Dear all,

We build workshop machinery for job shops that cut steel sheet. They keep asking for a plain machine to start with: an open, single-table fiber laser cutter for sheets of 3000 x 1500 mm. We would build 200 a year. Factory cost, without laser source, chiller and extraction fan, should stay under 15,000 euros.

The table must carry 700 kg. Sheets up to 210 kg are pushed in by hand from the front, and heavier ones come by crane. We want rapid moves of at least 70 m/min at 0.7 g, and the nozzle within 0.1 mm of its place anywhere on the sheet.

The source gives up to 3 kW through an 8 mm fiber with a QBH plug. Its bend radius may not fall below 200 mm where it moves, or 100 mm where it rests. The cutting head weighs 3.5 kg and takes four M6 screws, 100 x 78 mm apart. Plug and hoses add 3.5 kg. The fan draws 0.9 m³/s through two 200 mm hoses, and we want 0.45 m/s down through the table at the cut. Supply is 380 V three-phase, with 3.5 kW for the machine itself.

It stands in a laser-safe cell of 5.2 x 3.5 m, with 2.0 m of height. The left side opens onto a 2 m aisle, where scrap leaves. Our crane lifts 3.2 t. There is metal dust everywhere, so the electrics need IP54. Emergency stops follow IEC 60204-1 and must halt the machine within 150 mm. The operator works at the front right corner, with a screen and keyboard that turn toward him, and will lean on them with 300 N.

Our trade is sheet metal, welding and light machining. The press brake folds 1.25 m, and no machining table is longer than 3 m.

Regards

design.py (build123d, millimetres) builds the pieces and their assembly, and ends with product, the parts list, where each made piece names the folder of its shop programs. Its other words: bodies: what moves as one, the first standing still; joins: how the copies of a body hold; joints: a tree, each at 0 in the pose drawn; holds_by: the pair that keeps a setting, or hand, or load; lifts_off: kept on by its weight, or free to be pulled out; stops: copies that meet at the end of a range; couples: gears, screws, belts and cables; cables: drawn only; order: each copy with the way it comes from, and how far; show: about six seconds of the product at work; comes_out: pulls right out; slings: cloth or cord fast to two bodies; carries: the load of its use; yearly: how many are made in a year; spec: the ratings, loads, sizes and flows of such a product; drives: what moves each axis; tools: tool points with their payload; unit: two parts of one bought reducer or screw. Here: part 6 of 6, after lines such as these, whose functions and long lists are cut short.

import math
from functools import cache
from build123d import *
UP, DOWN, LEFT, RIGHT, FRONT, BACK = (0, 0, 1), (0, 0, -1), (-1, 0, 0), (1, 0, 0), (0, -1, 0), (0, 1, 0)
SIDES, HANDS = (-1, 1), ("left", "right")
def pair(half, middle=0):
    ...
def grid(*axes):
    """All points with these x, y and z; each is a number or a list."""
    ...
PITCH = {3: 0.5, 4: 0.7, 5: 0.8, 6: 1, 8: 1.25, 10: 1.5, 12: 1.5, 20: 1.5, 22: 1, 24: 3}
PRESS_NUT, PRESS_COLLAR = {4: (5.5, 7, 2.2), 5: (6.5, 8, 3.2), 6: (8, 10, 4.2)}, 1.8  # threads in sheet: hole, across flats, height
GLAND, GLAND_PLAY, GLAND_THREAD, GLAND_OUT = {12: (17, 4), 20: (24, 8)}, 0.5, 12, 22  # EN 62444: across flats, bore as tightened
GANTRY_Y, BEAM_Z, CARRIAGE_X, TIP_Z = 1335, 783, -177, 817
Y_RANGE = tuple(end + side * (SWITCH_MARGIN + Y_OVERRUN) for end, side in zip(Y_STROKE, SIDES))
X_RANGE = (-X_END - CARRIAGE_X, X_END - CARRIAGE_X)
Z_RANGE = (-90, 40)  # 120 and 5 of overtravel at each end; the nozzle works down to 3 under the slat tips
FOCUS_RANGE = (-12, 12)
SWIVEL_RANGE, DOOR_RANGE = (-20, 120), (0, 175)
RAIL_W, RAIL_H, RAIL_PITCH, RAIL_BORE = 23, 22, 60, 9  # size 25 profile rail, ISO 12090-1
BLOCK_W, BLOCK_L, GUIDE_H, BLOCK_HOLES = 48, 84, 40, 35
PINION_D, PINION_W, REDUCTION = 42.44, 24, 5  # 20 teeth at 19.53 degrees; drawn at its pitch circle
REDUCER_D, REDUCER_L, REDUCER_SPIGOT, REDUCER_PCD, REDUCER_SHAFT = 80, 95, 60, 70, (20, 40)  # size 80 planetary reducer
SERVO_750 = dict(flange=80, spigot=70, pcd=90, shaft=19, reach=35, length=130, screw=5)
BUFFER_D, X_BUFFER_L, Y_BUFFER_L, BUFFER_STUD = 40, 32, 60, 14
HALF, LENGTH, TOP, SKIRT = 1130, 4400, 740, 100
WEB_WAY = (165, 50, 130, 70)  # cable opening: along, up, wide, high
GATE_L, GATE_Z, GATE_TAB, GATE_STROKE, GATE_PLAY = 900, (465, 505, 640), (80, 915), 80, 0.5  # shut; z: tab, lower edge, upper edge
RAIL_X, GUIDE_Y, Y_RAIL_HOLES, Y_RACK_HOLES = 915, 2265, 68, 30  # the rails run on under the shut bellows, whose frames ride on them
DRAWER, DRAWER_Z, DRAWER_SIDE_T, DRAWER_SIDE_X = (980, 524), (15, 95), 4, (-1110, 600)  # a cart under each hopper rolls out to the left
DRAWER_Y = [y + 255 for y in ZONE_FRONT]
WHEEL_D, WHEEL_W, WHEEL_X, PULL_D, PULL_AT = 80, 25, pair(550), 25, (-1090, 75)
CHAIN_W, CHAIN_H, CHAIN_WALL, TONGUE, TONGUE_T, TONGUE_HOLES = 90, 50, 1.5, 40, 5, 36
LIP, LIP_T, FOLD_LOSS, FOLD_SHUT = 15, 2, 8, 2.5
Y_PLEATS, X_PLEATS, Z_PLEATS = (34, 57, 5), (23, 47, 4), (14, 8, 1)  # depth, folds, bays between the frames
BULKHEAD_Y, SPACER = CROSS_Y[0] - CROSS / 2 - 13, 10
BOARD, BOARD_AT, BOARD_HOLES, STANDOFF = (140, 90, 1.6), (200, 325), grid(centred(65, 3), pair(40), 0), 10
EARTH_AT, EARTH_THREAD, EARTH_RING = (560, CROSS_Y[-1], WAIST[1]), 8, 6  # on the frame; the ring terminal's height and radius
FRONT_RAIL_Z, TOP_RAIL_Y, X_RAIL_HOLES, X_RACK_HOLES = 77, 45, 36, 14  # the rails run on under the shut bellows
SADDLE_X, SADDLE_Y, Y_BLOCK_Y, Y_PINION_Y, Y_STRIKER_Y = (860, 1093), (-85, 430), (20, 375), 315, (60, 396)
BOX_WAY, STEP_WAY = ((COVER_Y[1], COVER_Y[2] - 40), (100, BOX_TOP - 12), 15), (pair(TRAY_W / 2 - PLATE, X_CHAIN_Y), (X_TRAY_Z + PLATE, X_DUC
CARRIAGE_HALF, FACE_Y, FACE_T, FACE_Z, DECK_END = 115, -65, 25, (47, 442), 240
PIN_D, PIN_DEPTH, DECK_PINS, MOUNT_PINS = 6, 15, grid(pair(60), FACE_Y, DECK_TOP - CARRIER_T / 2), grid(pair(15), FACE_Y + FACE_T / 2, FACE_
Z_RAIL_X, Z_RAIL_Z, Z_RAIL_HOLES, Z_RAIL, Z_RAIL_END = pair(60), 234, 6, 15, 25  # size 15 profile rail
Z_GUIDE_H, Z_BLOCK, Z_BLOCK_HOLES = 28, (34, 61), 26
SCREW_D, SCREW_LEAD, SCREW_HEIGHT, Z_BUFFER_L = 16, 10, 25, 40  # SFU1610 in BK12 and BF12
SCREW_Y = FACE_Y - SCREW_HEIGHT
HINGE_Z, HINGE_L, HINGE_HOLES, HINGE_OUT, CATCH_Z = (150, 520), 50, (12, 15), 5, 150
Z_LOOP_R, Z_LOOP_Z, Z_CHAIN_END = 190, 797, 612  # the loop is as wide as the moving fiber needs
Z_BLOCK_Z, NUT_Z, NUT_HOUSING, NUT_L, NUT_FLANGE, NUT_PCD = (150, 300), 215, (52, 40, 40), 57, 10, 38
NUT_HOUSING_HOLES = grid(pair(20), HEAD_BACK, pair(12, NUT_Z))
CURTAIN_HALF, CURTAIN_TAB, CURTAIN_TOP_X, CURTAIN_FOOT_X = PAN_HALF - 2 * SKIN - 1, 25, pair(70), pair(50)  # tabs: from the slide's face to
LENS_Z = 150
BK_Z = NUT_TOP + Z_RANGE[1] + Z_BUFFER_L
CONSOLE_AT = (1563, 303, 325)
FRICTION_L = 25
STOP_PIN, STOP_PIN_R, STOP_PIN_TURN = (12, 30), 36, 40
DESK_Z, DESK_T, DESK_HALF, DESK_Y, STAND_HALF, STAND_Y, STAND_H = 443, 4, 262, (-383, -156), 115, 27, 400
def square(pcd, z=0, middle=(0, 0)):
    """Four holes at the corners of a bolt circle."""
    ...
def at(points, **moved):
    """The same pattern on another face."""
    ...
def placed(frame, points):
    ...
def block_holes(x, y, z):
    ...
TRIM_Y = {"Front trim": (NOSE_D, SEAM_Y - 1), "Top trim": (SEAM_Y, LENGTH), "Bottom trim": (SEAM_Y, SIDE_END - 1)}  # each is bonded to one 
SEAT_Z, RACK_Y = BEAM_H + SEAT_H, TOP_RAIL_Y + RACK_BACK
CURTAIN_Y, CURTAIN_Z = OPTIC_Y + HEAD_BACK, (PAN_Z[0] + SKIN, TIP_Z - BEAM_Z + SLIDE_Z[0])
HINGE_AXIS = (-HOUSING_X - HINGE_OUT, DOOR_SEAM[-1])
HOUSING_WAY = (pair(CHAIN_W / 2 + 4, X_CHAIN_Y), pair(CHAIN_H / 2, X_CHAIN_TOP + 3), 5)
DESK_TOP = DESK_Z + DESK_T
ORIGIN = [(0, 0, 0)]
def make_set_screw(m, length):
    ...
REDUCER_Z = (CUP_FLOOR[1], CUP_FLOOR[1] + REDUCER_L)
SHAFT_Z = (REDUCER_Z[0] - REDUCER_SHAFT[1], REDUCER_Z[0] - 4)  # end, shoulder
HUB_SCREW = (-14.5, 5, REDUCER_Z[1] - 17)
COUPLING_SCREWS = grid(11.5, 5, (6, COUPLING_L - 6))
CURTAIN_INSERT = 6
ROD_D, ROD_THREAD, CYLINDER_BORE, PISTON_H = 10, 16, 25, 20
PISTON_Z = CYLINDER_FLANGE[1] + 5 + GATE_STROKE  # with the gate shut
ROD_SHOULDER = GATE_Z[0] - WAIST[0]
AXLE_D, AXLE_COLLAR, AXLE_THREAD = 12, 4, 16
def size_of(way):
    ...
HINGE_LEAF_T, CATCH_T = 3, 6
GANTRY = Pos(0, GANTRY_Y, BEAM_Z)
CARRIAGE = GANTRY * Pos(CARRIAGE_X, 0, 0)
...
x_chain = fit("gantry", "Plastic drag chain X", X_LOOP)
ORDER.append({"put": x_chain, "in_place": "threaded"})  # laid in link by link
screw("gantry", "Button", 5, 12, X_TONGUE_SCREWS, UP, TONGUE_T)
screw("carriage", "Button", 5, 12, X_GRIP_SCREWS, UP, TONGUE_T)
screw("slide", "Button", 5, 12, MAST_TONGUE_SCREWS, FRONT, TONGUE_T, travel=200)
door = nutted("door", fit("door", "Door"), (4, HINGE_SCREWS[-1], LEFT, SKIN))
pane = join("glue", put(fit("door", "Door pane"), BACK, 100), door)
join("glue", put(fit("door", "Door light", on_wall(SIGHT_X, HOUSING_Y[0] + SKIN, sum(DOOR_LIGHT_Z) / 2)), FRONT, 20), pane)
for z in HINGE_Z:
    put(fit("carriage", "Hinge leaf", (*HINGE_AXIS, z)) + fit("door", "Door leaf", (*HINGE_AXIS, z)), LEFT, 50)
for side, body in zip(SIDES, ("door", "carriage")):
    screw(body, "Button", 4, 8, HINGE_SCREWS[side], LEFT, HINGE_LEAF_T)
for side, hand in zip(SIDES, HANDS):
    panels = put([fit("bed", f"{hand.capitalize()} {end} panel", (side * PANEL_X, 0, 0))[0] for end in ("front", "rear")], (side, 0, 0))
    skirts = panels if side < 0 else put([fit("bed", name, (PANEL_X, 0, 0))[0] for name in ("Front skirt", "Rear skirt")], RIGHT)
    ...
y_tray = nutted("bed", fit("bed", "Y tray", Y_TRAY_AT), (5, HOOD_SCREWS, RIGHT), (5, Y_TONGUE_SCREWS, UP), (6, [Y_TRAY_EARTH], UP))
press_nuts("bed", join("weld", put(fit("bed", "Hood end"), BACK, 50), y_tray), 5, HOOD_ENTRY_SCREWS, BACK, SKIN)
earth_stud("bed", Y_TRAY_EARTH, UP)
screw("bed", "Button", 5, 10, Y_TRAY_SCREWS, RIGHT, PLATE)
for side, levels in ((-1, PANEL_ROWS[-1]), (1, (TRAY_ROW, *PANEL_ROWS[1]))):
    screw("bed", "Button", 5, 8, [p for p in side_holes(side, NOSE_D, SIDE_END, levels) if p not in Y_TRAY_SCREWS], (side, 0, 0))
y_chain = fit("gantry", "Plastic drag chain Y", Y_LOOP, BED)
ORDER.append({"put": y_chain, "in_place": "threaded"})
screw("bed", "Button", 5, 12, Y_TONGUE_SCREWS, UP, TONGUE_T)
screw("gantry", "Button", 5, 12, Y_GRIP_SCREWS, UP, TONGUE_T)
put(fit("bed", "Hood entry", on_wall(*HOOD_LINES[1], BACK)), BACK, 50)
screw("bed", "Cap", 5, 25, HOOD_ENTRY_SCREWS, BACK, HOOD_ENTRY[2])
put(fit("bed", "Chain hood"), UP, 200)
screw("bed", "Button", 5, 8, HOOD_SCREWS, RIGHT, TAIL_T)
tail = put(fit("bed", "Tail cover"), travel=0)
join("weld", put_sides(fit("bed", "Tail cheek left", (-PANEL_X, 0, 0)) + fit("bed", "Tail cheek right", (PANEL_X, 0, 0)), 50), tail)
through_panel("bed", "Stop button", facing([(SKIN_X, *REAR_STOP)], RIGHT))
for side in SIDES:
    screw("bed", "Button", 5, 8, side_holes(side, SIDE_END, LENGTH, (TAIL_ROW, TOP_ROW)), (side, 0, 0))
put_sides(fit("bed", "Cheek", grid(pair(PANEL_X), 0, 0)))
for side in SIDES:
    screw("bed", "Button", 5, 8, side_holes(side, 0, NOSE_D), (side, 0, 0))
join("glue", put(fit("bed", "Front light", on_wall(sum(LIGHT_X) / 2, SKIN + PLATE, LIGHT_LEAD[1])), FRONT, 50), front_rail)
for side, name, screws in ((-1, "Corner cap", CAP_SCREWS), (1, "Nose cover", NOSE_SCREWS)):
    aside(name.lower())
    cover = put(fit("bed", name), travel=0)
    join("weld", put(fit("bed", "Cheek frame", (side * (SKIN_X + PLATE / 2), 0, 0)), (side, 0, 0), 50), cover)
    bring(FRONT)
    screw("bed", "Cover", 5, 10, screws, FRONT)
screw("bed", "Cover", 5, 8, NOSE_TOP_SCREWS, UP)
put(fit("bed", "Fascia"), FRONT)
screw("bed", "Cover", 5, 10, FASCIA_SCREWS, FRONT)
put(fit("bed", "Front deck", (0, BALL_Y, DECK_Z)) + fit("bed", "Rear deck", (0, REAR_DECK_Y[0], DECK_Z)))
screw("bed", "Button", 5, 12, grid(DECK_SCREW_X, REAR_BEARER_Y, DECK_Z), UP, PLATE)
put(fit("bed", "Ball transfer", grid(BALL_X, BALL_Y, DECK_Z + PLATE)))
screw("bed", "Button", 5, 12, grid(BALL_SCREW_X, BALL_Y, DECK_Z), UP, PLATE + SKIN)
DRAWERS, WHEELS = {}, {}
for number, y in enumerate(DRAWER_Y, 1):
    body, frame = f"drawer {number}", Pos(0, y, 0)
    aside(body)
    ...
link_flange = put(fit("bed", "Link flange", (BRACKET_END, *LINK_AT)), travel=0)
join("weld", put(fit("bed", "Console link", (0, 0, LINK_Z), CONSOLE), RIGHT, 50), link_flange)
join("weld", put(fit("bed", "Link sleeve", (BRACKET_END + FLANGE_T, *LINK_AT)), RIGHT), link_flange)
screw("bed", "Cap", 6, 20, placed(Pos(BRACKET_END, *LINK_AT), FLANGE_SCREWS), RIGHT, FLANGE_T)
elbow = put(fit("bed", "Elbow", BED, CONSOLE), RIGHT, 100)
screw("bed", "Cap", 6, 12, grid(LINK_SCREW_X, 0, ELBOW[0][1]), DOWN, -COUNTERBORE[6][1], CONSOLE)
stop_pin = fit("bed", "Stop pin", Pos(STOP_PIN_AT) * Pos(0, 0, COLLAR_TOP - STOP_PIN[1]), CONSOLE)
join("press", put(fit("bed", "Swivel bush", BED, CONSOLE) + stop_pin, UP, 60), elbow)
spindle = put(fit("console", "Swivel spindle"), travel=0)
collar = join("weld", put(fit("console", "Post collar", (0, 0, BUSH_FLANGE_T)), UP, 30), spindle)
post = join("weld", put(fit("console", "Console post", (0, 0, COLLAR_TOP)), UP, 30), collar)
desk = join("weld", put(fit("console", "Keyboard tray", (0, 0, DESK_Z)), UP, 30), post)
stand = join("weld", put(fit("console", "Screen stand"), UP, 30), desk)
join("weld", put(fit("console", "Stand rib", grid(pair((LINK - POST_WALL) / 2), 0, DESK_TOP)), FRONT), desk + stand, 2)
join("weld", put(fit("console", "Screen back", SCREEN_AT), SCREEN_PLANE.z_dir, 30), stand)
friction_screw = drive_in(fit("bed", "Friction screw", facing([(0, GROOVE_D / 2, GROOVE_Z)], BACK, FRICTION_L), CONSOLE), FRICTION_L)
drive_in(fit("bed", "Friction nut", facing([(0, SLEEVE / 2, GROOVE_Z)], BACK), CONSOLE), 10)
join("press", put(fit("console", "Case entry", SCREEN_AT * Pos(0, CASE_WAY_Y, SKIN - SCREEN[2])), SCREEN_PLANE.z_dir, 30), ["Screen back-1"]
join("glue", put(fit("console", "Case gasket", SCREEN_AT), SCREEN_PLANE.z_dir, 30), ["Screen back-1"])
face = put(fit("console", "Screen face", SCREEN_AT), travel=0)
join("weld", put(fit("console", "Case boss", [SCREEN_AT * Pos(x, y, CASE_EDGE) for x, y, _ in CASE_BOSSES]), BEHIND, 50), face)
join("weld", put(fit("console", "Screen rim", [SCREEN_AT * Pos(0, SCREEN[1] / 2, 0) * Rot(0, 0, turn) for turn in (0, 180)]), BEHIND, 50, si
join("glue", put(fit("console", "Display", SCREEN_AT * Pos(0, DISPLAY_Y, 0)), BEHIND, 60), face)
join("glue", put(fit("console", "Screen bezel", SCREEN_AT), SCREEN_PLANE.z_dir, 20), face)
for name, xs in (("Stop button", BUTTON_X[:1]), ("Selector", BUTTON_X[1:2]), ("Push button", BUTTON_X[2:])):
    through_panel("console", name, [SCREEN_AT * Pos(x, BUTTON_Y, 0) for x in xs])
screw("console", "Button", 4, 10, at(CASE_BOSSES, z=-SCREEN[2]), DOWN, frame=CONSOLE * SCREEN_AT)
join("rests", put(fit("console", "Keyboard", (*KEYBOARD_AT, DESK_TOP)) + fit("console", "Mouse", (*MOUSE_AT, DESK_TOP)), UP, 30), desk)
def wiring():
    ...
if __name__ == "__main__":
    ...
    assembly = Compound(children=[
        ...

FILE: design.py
        *[place * make_set_screw(8, SEAT_JACK_L) for place in AT["Set screw M8x20"]],  # Set screw M8x20
    ])


# ================================================================ the product
STEEL, STRONG_STEEL, SHEET, ALUMINIUM = "mild steel S235", "structural steel S355", "steel DC01", "aluminium 6061-T6"
WHITE, GREY, BLACK, VIOLET, SILVER = "#f1eeea paint", "#615a52 paint", "#26211f paint", "#4c3796 paint", "#9a948e paint"


def made(material, finish, *names):
    return {name: {"folder": name.lower().replace(" ", "_"), "material": material, "finish": finish} for name in names}


def bought(name, material, finish, grams, *threads):
    return {"bought": name, "material": material, "finish": finish, "grams": grams, "threads": [t for group in threads for t in group]}


def threads(points, way, m, depth, male=False):
    return [{"male": male, "d": m, "pitch": PITCH[m], "from": list(p), "to": list(Vector(p) - Vector(way) * depth)} for p in points]


def way_cover(name, pleats, grams):
    depth, folds, bays = pleats
    shut, stretched = (round(folds * fold + (bays + 1) * LIP_T) for fold in (FOLD_SHUT, 2 * depth - FOLD_LOSS))
    inserts = threads(grid(CURTAIN_FOOT_X, CURTAIN_TAB, CURTAIN_Z[0]), DOWN, 4, CURTAIN_INSERT) if name == "Z" else []
    return bought(f"pleated way cover, flame-resistant fabric, with frames, {name}, {folds} folds {depth} deep, {shut} shut and {stretched} open", "fabric", "#2b2422 plastic", grams, inserts)


def hinge(name, on, frame):
    return {"name": name, "type": "hinge", "on": on, "moves": name, "at": list(frame.position), "axis": [round(v, 4) for v in frame.z_axis.direction]}


def zone(number, shut=False):
    return {f"gate {number} {hand}": 0 if shut else -GATE_STROKE for hand in HANDS}


def point(frame, *xyz):
    return list(placed(frame, [xyz])[0])


GUIDE_25, GUIDE_15 = "linear guide size 25, preloaded (HGR25 rail, HGH25CA blocks)", "linear guide size 15 (HGR15 rail, HGH15CA blocks)"
RACK_SET, REDUCER = "helical rack and pinion set, module 2, 20 teeth, hardened and ground", "planetary reducer 80, 5:1, 5 arcmin, keyed shaft 20 x 40"
MOTOR_750, MOTOR_400 = "servo motor 750 W 220 V 3000 rpm 2.39 N m with absolute encoder", "servo motor 400 W 220 V 3000 rpm 1.27 N m with brake and absolute encoder"
BALL_SCREW, FIXED_END = "ball screw SFU1610 with nut", "bearing support BK12 with angular-contact pair"
LASER_HEAD, DOOR_HINGE = "fiber laser cutting head, QBH, water cooled, with focus servo actuator 24 V 15 W", "butt hinge 50 x 40"  # the head bears a beam of 3 kW
AIR_CYLINDER, CART_WHEEL = "compact pneumatic cylinder ISO 21287, 25 x 80, with rear flange", "wheel 80 x 25 with ball bearings, on an M10 stud axle"
OPERATOR = threads(ORIGIN, UP, 22, 14, male=True)
STANDARD = {"Cap": "ISO4762", "Button": "ISO7380", "Cover": "ISO7380", "Set": "ISO4026"}
MM_A_TURN = math.pi * PINION_D
# One 750 W drive: 2.39 N m (7.16 peak) x 5 x 0.95 over the pinion's radius; Z: 1.27 N m (3.82 peak) x 2 pi x 0.9 over the lead
RACK_FORCE, Z_FORCE = ([round(torque * factor) for torque in torques] for torques, factor in
                       (((2.39, 7.16), REDUCTION * 0.95 * 2000 / PINION_D), ((1.27, 3.82), 2000 * math.pi * 0.9 / SCREW_LEAD)))
GATE_FORCE = round(0.6 * math.pi * (CYLINDER_BORE ** 2 - ROD_D ** 2) / 4)  # at 6 bar, on the rod's side
RAPID = round(3000 / 60 / REDUCTION * MM_A_TURN)

product = {
    "name": "Open fiber laser sheet cutter 3015",
    "yearly": 200,
    "pieces": {
        **made(STEEL, BLACK, "Bottom chord left", "Bottom chord right", "Top chord left", "Top chord right", "Bed post", "Side web", "Cross member", "Rear member", "Foot pad",
               "Bellows anchor", "Duct cap", "Exhaust spigot", "Front carrier", "Rear carrier", "Spark shield", "Front bearer", "Rear bearer", "Hopper wall", "Hopper plate",
               "Hopper slope", "Zone gate", "Drawer guide", "Drawer stop", "Cable trunk", "Upright", "Front rail", "Nose rail", "Left rib", "Right rib", "Bulkhead", "Bay floor",
               "Front deck", "Rear deck", "Tray arm", "X tray", "Chain mast", "Scrap drawer", "Drawer side", "Drawer pull"),
        **made(STEEL, "steel", "Seat bar A", "Seat bar B"),
        **made(STRONG_STEEL, SILVER, "Post collar", "Swivel spindle"),
        **made(STEEL, GREY, "Rear sill", "Console bracket", "Bracket plate", "Y tray", "Apron"),
        **made(STEEL, "blackened steel", "Slat"),
        **made(STEEL, "blackened steel", "Jack block", "Striker", "Stop block"),
        **made(STEEL, SILVER, "Link flange", "Link sleeve", "Console link", "Console post"),
        **made(STEEL, WHITE, "Cheek frame", "Keyboard tray", "Stand rib", "Case boss", "X chain shelf", "Chain hanger"),
        **made(STEEL, WHITE, "Cover lug"),
        **made(STEEL, VIOLET, "Y chain shelf"),
        **made("galvanised steel DX51D", "zinc steel", "Backplate", "Service plate", "Hanger plate", "Cabinet door"),
        **made(SHEET, WHITE, "Corner cap", "Nose cover", "Fascia", "Tail cover", "End cover right", "End cover left", "Cover step", "Motor hood", "Motor hood wall", "Housing wall right",
               "Housing wall left", "Housing roof", "Door", "Screen stand", "Screen back", "Screen face", "Screen rim"),
        **made(SHEET, GREY, "Left front panel", "Left rear panel", "Right front panel", "Right rear panel", "Front skirt", "Rear skirt", "Tail cheek left", "Tail cheek right",
               "Chain hood", "Hood end"),
        **made(SHEET, VIOLET, "Cheek", "Cover plate right", "Cover plate left", "Chain box", "Box lid"),
        **made(SHEET, BLACK, "Duct lid", "Cabinet shell", "Cabinet roof", "Z pan"),
        **made("aluminium 6063-T6", WHITE, *TRIM_Y),
        **made(ALUMINIUM, "aluminium", "Beam", "Saddle left", "Saddle right", "Riser", "Beam end left", "Beam end right", "Motor plate", "Carriage face", "Carriage deck", "Z motor mount", "Z slide"),
        **made(ALUMINIUM, SILVER, "Elbow"),
        **made("phosphor bronze", "bronze", "Swivel bush"),
        **made("acrylic", "black plastic", "Door pane", "Screen bezel"),
        **made("FR4", "green plastic", "Interface board"),
        **made(STEEL, WHITE, "Fiber rest"),

        **{f"Pleated bellows {name}": way_cover(name, pleats, grams)
           for name, pleats, grams in (("front", Y_PLEATS, 2200), ("rear", Y_PLEATS, 2600), ("left", X_PLEATS, 2400), ("right", X_PLEATS, 2500), ("Z", Z_PLEATS, 90))},
        **{f"Plastic drag chain {axis}": bought(f"enclosed drag chain 50 x 90, R{CHAINS[axis][0]}, with end brackets and separators", "PA6", "#241f1d plastic", grams) for axis, grams in (("Y", 5200), ("X", 2950), ("Z", 2050))},
        "Grout": bought("epoxy chocking grout, poured 3 mm thick", "resin", "grey plastic", 1080),
        "Y rail": bought(GUIDE_25, "steel", "steel", 13080),
        "X rail": bought(GUIDE_25, "steel", "steel", 6960),
        "Guide block": bought(GUIDE_25, "steel", "steel", 510, threads(block_holes(0, 0, GUIDE_H), UP, 6, 8)),
        "Z rail": bought(GUIDE_15, "steel", "steel", 490),
        "Z block": bought(GUIDE_15, "steel", "steel", 180, threads(grid(pair(Z_BLOCK_HOLES / 2), pair(Z_BLOCK_HOLES / 2), Z_GUIDE_H), UP, 4, 5)),
        "Y rack": bought(RACK_SET, "steel", "blackened steel", 15300),
        "X rack": bought(RACK_SET, "steel", "blackened steel", 7200),
        "Pinion": bought(RACK_SET, "steel", "blackened steel", 255),
        "Pinion washer": bought("shaft end washer 6.6 x 28 x 3", "steel", "blackened steel", 14),
        "Reducer": bought(REDUCER, "steel", "aluminium", 1700, threads(square(SERVO_750["pcd"], REDUCER_Z[1]), UP, 5, 15), threads(square(REDUCER_PCD, REDUCER_Z[0]), DOWN, 6, 12)),
        "Reducer output": bought(REDUCER, "steel", "steel", 380, threads([(0, 0, SHAFT_Z[0])], DOWN, 6, 16)),
        "Reducer input": bought(REDUCER, "steel", "steel", 220, threads(at([HUB_SCREW], y=-0.5), BACK, 4, 12)),
        "Servo": bought(MOTOR_750, "aluminium", "black paint", 1700),
        "Servo rotor": bought(MOTOR_750, "steel", "steel", 800),
        "Z servo": bought(MOTOR_400, "aluminium", "black paint", 1250),
        "Z servo rotor": bought(MOTOR_400, "steel", "steel", 450),
        "Ball screw": bought(BALL_SCREW, "steel", "steel", 470),
        "Ball nut": bought(BALL_SCREW, "steel", "steel", 230),
        "Nut housing": bought("ball nut bracket DSG16H", "aluminium", "aluminium", 150, threads(square(NUT_PCD, NUT_HOUSING[2] / 2), UP, 5, 13),
                              threads([(x, -NUT_HOUSING[1] / 2, z - NUT_Z) for x, _, z in NUT_HOUSING_HOLES], FRONT, 5, 10)),
        "Fixed support": bought(FIXED_END, "steel", "blackened steel", 360),
        "Fixed bearing": bought(FIXED_END, "steel", "steel", 60),
        "Free support": bought("bearing support BF12 with ball bearing 6000", "steel", "blackened steel", 300),
        "Coupling": bought("clamp coupling 32 x 40, bores 10 and 14", "aluminium", "aluminium", 65, threads(at(COUPLING_SCREWS, y=-0.5), BACK, 3, 10)),
        "Cutting head": bought(LASER_HEAD, "aluminium", "aluminium", 3400),
        "Focus lens": bought(LASER_HEAD, "aluminium", "aluminium", 80),
        "X buffer": bought("solid polyurethane buffer 40 x 32, 90 Shore A, with M8 stud, 65 J at 11 kN and 11 mm", "rubber", "black rubber", 65, threads(ORIGIN, UP, 8, BUFFER_STUD, male=True)),
        "Y buffer": bought("solid polyurethane buffer 40 x 60, 90 Shore A, with M8 stud, 122 J at 11 kN and 21 mm", "rubber", "black rubber", 107, threads(ORIGIN, UP, 8, BUFFER_STUD, male=True)),
        "Z buffer": bought("polyurethane stop sleeve 26 x 17 x 40", "rubber", "black rubber", 15),
        "Limit switch": bought("flat inductive proximity switch 24 V PNP, 4 mm", "PBT-GF30", "blue plastic", 25),
        "Z limit switch": bought("inductive proximity switch 24 V PNP, 4 mm on steel and aluminium (factor 1)", "PBT-GF30", "blue plastic", 45),
        "Gate cylinder": bought(AIR_CYLINDER, "aluminium", "aluminium", 430),
        "Gate piston": bought(AIR_CYLINDER, "steel", "steel", 110, threads([(0, 0, ROD_SHOULDER + ROD_THREAD)], UP, 8, ROD_THREAD, male=True)),
        "Wheel axle": bought(CART_WHEEL, "steel", "zinc steel", 55, threads(ORIGIN, UP, 10, AXLE_THREAD, male=True)),
        "Drawer wheel": bought(CART_WHEEL, "cast iron", "dark grey paint", 600),
        "Levelling foot": bought("levelling foot M24, 140 pad", "steel", "black paint", 3100, threads([(0, 0, SKIRT - 8)], UP, 24, 54, male=True)),
        "Ball transfer": bought("flanged ball transfer unit, 25.4 ball", "steel", "chrome", 150),
        "Stop button": bought("emergency stop button 22 mm, two NC contacts, 24 V", "PA6", "#c8304a plastic", 60, OPERATOR),
        "Selector": bought("selector switch 22 mm, 24 V", "PA6", "black plastic", 50, OPERATOR),
        "Push button": bought("push button 22 mm, 24 V", "PA6", "#4d6b3c plastic", 45, OPERATOR),
        "Signal lamp": bought("LED signal lamp 24 V 1 W, 22 mm mount", "PC", "#5d8a32 plastic", 80, OPERATOR),
        "Operator nut": bought("ring nut M22 x 1", "PA6", "black plastic", 3, threads(ORIGIN, DOWN, 22, 5)),
        "Cable gland": bought("cable gland M20 x 1.5", "PA6", "black plastic", 12, threads(ORIGIN, UP, 20, GLAND_THREAD, male=True)),
        "Small gland": bought("cable gland M12 x 1.5", "PA6", "black plastic", 5, threads(ORIGIN, UP, 12, GLAND_THREAD, male=True)),
        "Hood entry": bought("split cable entry frame with three slit grommets, IP54", "PA6", "black plastic", 70),
        "Trunk entry": bought("push-in cable entry plate with grommet membranes, IP65", "rubber", "grey rubber", 45),
        **{f"{name} guard": bought(f"edge grommet for a window of {w:g} x {h:g}", "rubber", "black rubber", grams) for name, (w, h, *_), grams in
           (("Web", WEB_WAY[2:], 9), ("Step", size_of(STEP_WAY), 4), ("Box", size_of(BOX_WAY), 9), ("Housing", size_of(HOUSING_WAY), 4))},
        "Door gasket": bought("self-adhesive EPDM foam gasket, 3 thick, cut to size", "foam", "black rubber", 40),
        "Case gasket": bought("self-adhesive EPDM foam gasket for the console, 3 thick, cut to size", "foam", "black rubber", 22),
        "Case entry": bought("push-in cable entry for a 50 hole, with two grommet membranes, IP65", "rubber", "grey rubber", 10),
        "Gas inlet": bought("gas inlet block G1/4 with check valve, 3 MPa, cleaned for oxygen", "brass", "brass", 220),
        "Source socket": bought("socket box for the laser source's control and interlock plugs and the plug of the cell's door switches and start box, 24 V", "PA6", "grey plastic", 175),
        "Air valves": bought("manifold of three 5/2 solenoid valves, 24 V 1.5 W each, 6 bar", "aluminium", "aluminium", 620),
        "Mains inlet": bought("mains inlet plug IEC 60309, 3P+N+E, 380 V 16 A, in an IP65 terminal box with lockable isolator and cable glands", "PA6", "red plastic", 900),
        "Earth stud": bought("earth stud M6 with nuts, toothed lock washer and ring terminal", "brass", "brass", 14, threads(ORIGIN, UP, 6, EARTH_THREAD, male=True)),
        "Cable bush": bought("cable grommet bush 10 x 40, bore 6", "rubber", "black rubber", 3),
        "Gland nut": bought("lock nut M20 x 1.5", "brass", "brass", 8, threads(ORIGIN, DOWN, 20, 5)),
        "Small gland nut": bought("lock nut M12 x 1.5", "brass", "brass", 4, threads(ORIGIN, DOWN, 12, 5)),
        "Display": bought("open-frame touch display 22 inch, 24 V 25 W", "glass", "#4a3f8f plastic", 3400),
        "Keyboard": bought("wireless keyboard, sealed to IP54", "ABS", "black plastic", 520),
        "Mouse": bought("wireless mouse, sealed to IP54", "ABS", "black plastic", 90),
        "Front light": bought("LED light bar 24 V 6 W, self-adhesive", "PC", "#55c2c4 plastic", 120),
        "Door light": bought("LED light bar 24 V 1.5 W, self-adhesive", "PC", "#55c2c4 plastic", 20),
        "Hinge leaf": bought(DOOR_HINGE, "steel", "zinc steel", 26),
        "Door leaf": bought(DOOR_HINGE, "steel", "zinc steel", 20),
        "Door catch": bought("magnetic door catch 60 N, with threaded inserts", "PA6", "black plastic", 30, threads(grid(0, 0, pair(15)), RIGHT, 4, CATCH_T)),
        "Servo drive": bought("servo drive 750 W 220 V, 5.5 A (16.9 peak), with safe torque off, quick stop input, braking resistor and dynamic brake", "aluminium", "#b9b4ab plastic", 1600),
        "Z servo drive": bought("servo drive 400 W 220 V, 2.8 A (9.3 peak), with brake output, safe torque off, quick stop input and braking resistor", "aluminium", "#b9b4ab plastic", 1100),
        "Main breaker": bought("moulded-case circuit breaker 380 V 16 A, 4 poles (3P+N), with residual current trip type B", "PA6-GF30 V0", "white plastic", 1050),
        "Line filter": bought("three-phase line filter with neutral (3P+N) 380 V 16 A", "steel", "zinc steel", 1250),
        "Contactor": bought("contactor 380 V 25 A, coil 24 V", "PA6-GF30 V0", "dark grey plastic", 550),
        "Power supply": bought("power supply 220 V to 24 V 10 A", "aluminium", "aluminium", 1000),
        "Fuse block": bought("six fuse terminals 24 V, with fuses of 1 to 5 A", "PA6-GF30 V0", "grey plastic", 120),
        "Safety relay": bought("two-channel safety relay 24 V, with instant contacts and contacts delayed by 0.5 s", "PA6-GF30 V0", "yellow plastic", 380),
        "Industrial PC": bought("fanless industrial PC 24 V 40 W with motion card", "aluminium", "grey paint", 2600),
        "Height controller": bought("capacitive height controller 24 V 5 W", "aluminium", "dark grey paint", 600),
        "Height amplifier": bought("preamplifier of the capacitive height sensor, 24 V 1 W", "aluminium", "aluminium", 70),
        "Wire duct": bought("slotted wire duct 60 x 80", "PVC", "grey plastic", 750),
        "Fan": bought("filter fan 150 x 150, IP54, 24 V 8 W, 60 m3/h", "PBT-GF30", "grey plastic", 480),
        "Exit filter": bought("exit filter 150 x 150, IP54", "PBT-GF30", "grey plastic", 190),
        "Oil pump": bought("timed lubrication pump 24 V 15 W, 1 litre", "aluminium", "grey plastic", 1500),
        "Oil distributor": bought("metering oil distributor, 8 ports for 4 mm tube, spare ports plugged", "aluminium", "aluminium", 110),
        "Pressure sensor": bought("gas pressure sensor 24 V, 1 MPa", "PBT-GF30", "white plastic", 70),
        "Regulator": bought("oxygen regulator 1 MPa with gauge", "aluminium", "dark grey paint", 280),
        "Proportional valve": bought("proportional pressure valve 24 V 3 W, 0.9 MPa, 0 to 10 V", "aluminium", "white paint", 350),
        "Solenoid valve": bought("solenoid valve 24 V 7 W, 3 MPa", "brass", "brass", 450),
        "Shuttle valve": bought("shuttle valve 3 MPa", "brass", "brass", 200),
        "Foot nut": {"bought": "ISO4032 M24"},
        "Gate nut": {"bought": "ISO4032 M8"},
        "Axle nut": {"bought": "ISO4032 M10"},
        "Backplate spacer": bought(f"spacer sleeve 6.6 x 14 x {SPACER}", "steel", "zinc steel", 9),
        "Friction screw": bought("set screw M8 x 25 with brass pad", "steel", "blackened steel", 8, threads(ORIGIN, UP, 8, FRICTION_L, male=True)),
        "Friction nut": {"bought": "ISO4035 M8"},
        "Slot washer": {"bought": "ISO7089 M8"},
        **{f"Press nut M{m}": bought(f"self-clinching nut M{m} with knurled collar, for sheet of 2 mm and more", "steel", "zinc steel", grams, threads([(0, 0, height)], UP, m, height + PRESS_COLLAR))
           for (m, (_, _, height)), grams in zip(PRESS_NUT.items(), (0.7, 1.1, 2.2))},
        "Standoff": {"bought": f"STANDOFF M3x{STANDOFF}"},
        "Dowel": {"bought": "ISO2338 8x80"},
        "Deck pin": {"bought": f"ISO2338 {PIN_D}x{FACE_T + PIN_DEPTH}"},
        "Locating pin": {"bought": f"ISO2338 {PIN_D}x{2 * PIN_DEPTH}"},
        "Stop pin": {"bought": f"ISO2338 {STOP_PIN[0]}x{STOP_PIN[1]}"},

        **{name: {"bought": f"{STANDARD[name.split()[0]]} {name.split()[-1]}", "finish": WHITE if name.startswith("Cover") else "blackened steel"} for name in AT if " screw M" in name},
    },
    "bodies": BODIES,
    "joins": JOINS,
    "joints": [
        {"name": "Y", "type": "slide", "on": "bed", "moves": "gantry", "at": point(GANTRY, RAIL_X, sum(Y_BLOCK_Y) / 2, Y_SEAT_Z + RAIL_H / 2 - BEAM_Z), "axis": [0, 1, 0], "range": Y_RANGE},
        {"name": "X", "type": "slide", "on": "gantry", "moves": "carriage", "at": point(CARRIAGE, 0, TOP_RAIL_Y, SEAT_Z + RAIL_H / 2), "axis": [1, 0, 0], "range": X_RANGE},
        {"name": "Z", "type": "slide", "on": "carriage", "moves": "slide", "at": point(CARRIAGE, 0, SCREW_Y, Z_RAIL_Z), "axis": [0, 0, 1], "range": Z_RANGE},
        {"name": "focus", "type": "slide", "on": "slide", "moves": "lens", "at": point(HEAD, 0, 0, LENS_Z), "axis": [0, 0, 1], "range": FOCUS_RANGE},
        {"name": "swivel", "type": "hinge", "on": "bed", "moves": "console", "at": CONSOLE_AT, "axis": [0, 0, 1], "range": SWIVEL_RANGE, "holds_by": friction_screw + spindle},
        {"name": "door", "type": "hinge", "on": "carriage", "moves": "door", "at": point(CARRIAGE, *HINGE_AXIS, HINGE_Z[0]), "axis": [0, 0, -1], "range": DOOR_RANGE, "holds_by": catch + door},
        hinge("Z screw", "carriage", CARRIAGE * Pos(0, SCREW_Y, BK_Z)),
        *[hinge(f"{unit} {part}", carrier, frame * Pos(0, 0, z)) for unit, (carrier, frame, _) in DRIVES.items() for part, z in (("pinion", REDUCER_Z[0]), ("rotor", REDUCER_Z[1]))],
        *[{"name": gate, "type": "slide", "on": "bed", "moves": gate, "at": point(place_of(barrel), 0, 0, PISTON_Z), "axis": [0, 0, 1], "range": [-GATE_STROKE, 0]} for gate, (barrel, _) in GATES.items()],
        *[{"name": drawer, "type": "slide", "on": "bed", "moves": drawer, "at": [0, y, WHEEL_D], "axis": [-1, 0, 0], "range": [0, HALF + DRAWER_SIDE_X[1]], "comes_out": True, "lifts_off": True}
          for drawer, y in zip(DRAWERS, DRAWER_Y)],
        *[hinge(wheel, drawer, hub * Pos(0, 0, AXLE_COLLAR + WHEEL_W / 2)) for wheel, (drawer, hub) in WHEELS.items()],
    ],
    "stops": [
        *[{"joint": "Y", "at": end, "between": [striker, buffer]} for end, striker, buffer in zip(Y_RANGE, y_strikers[2:], y_buffers)],
        *[{"joint": "X", "at": end, "between": [striker, buffer]} for end, striker, buffer in zip(X_RANGE, x_strikers, x_buffers)],
        *[{"joint": drawer, "at": 0, "between": [sides[0], stop]} for (drawer, sides), stop in zip(DRAWERS.items(), drawer_stops)],
        *[{"joint": "Z", "at": end, "between": [ball_nut[0], buffer]} for end, buffer in zip(Z_RANGE, z_buffers)],
        *[{"joint": "swivel", "at": end, "between": collar + stop_pin} for end in SWIVEL_RANGE],
        {"joint": "door", "at": 0, "between": door + catch},
    ],
    "couples": [
        *[{"follows": f"{unit} pinion", "drive": unit[0], "ratio": sense * 360 / MM_A_TURN, "between": [UNITS[unit]["pinion"], rack], "unit": True}
          for unit, rack, sense in (("Y right", y_racks[1], 1), ("Y left", y_racks[0], -1), ("X", x_rack[0], -1))],
        *[{"follows": f"{unit} rotor", "drive": f"{unit} pinion", "ratio": REDUCTION, "between": [parts["input"], parts["output"]], "unit": True} for unit, parts in UNITS.items()],
        {"follows": "Z screw", "drive": "Z", "ratio": -360 / SCREW_LEAD, "between": ball_screw + ball_nut, "unit": True},
    ],
    "drives": [
        {"joint": "Y", "by": UNITS["Y right"]["motor"], "rated": 2 * RACK_FORCE[0], "peak": 2 * RACK_FORCE[1], "speed": RAPID, "brake": False},
        {"joint": "X", "by": UNITS["X"]["motor"], "rated": RACK_FORCE[0], "peak": RACK_FORCE[1], "speed": RAPID, "brake": False},
        {"joint": "Z", "by": z_motor, "rated": Z_FORCE[0], "peak": Z_FORCE[1], "speed": 3000 / 60 * SCREW_LEAD, "brake": True},
        {"joint": "focus", "by": head, "rated": 15, "peak": 30, "speed": 100, "brake": False},  # forces estimated
        *[{"joint": gate, "by": cylinder, "rated": GATE_FORCE, "peak": GATE_FORCE, "speed": 200, "brake": False} for gate, cylinder in GATES.items()],
    ],
    "tools": [{"on": head[0], "at": point(HEAD, 0, 0, 0), "payload_kg": 3.5}],  # the fiber's plug, the hoses and the pull of the Z chain; the head counts in the slide's mass
    "slings": [*[[copy, "bed", "gantry"] for copy in y_bellows + y_chain], *[[copy, "gantry", "carriage"] for copy in x_bellows + x_chain], *[[copy, "carriage", "slide"] for copy in z_bellows + z_chain]],
    # Rails. 380 V, 3 phases, N and earth, 16 A, on 2.5 mm2: rear inlet with its lockable isolator, main breaker with residual current trip, line filter.
    #     The neutral passes through breaker and filter with the phases, since all loads lie between a phase and it.
    #   Earth, 10 mm2, each on a stud of its own: frame, service plate, backplate, cabinet door, Y tray, and through the chains chain box, beam, X tray,
    #     carriage and Z housing. The motors have their earth cores as well. The console has 24 V only.
    #   220 V, 10 A a phase at most: filter, contactor, the four servo drives in a chain, spread over the phases.
    #     Each motor has a power lead (0.75 mm2 for 5.5 A, and 17 A for 3 s) and an encoder lead from its drive.
    #     The Z drive's brake output feeds the brake, 24 V 0.3 A, through two more cores of the Z power lead.
    #   24 V, 10 A, of which 6.5 A are used: power supply, fuse block, then safety relay, industrial PC, height controller, Z drive, filter fan and both light bars.
    #     The interface board is fed through the safety relay; head and display through their leads from the PC, the height amplifier from its controller.
    # Inputs. Six limit switches and the pressure sensor: interface board, then the PC's motion card, which answers a limit with a quick stop.
    #   Nozzle gap: 170 of coaxial lead to the amplifier on the Z slide, then the height controller.
    # Outputs. Gas valves, the three zones' air valves, oil pump and lamp: transistors of the interface board; proportional valve: 0 to 10 V from the motion card, through that board.
    #   Focus motor: the head's own driver, 24 V and RS485. Laser source: modulation from the PC and interlock from the safety relay, each to its rear socket.
    # Stop, category 1 of IEC 60204-1. Stop buttons of console, rear and start box, and the cell's door switches, in series on both channels of the safety relay. Its instant contacts open the source's interlock,
    #   the board's 24 V, so that the gas valves shut, and the drives' quick stop: they brake at peak torque, the gantry from full speed in 0.12 s and 80 mm.
    #   After 0.5 s the delayed contacts drop the drives' torque and their contactor, and the Z brake closes. If the mains fail, the dynamic brakes short the X and Y motors.
    #   The relay is reset, and cutting started, only at the start box outside the cell; its start contact goes on to the interface board.
    # Gas. Oxygen: inlet, pressure sensor, regulator, proportional valve, solenoid valve; nitrogen: inlet, solenoid valve; both through the shuttle valve to the head.
    #   Shop air, 6 bar: one valve for each zone's two gates, which are shut at rest.
    "cables": wiring(),
    "order": ORDER,
    "show": [
        {"move": {"Y": -300, "X": -200, **zone(1)}, "seconds": 0.9},
        {"move": {"Z": -78, "focus": -8}, "seconds": 0.5},
        {"light": True, "seconds": 0.2},
        {"move": {"X": 550}, "seconds": 1, "steady": True},
        {"move": {"Y": 1000, **zone(1, shut=True), **zone(2)}, "seconds": 1.3, "steady": True},
        {"move": {"X": -200}, "seconds": 1, "steady": True},
        {"move": {"Y": -300, **zone(2, shut=True), **zone(1)}, "seconds": 1.3, "steady": True},
        {"move": {"Z": 35, "focus": 6, "swivel": 55}, "seconds": 0.6},
        {"move": {"Y": 0, "X": 0, "Z": 0, "focus": 0, "swivel": 0, **zone(1, shut=True)}, "seconds": 0.8},
    ],
    "carries": [{"on": slats, "newtons": 7000}],
    "spec": {"size": [None, None, Z_LOOP_Z + Z_LOOP_R + CHAIN_H / 2 + BEAM_Z], "grams": 2500000,
             "volts": 380, "watts": 3500,  # without source, chiller and extraction fan, which stand apart and have their own supply
             "loads": [{"on": desk[0], "newtons": 300, "way": [0, 0, -1], "at": point(CONSOLE, 0, DESK_Y[0] + 20, DESK_TOP)}]},
}
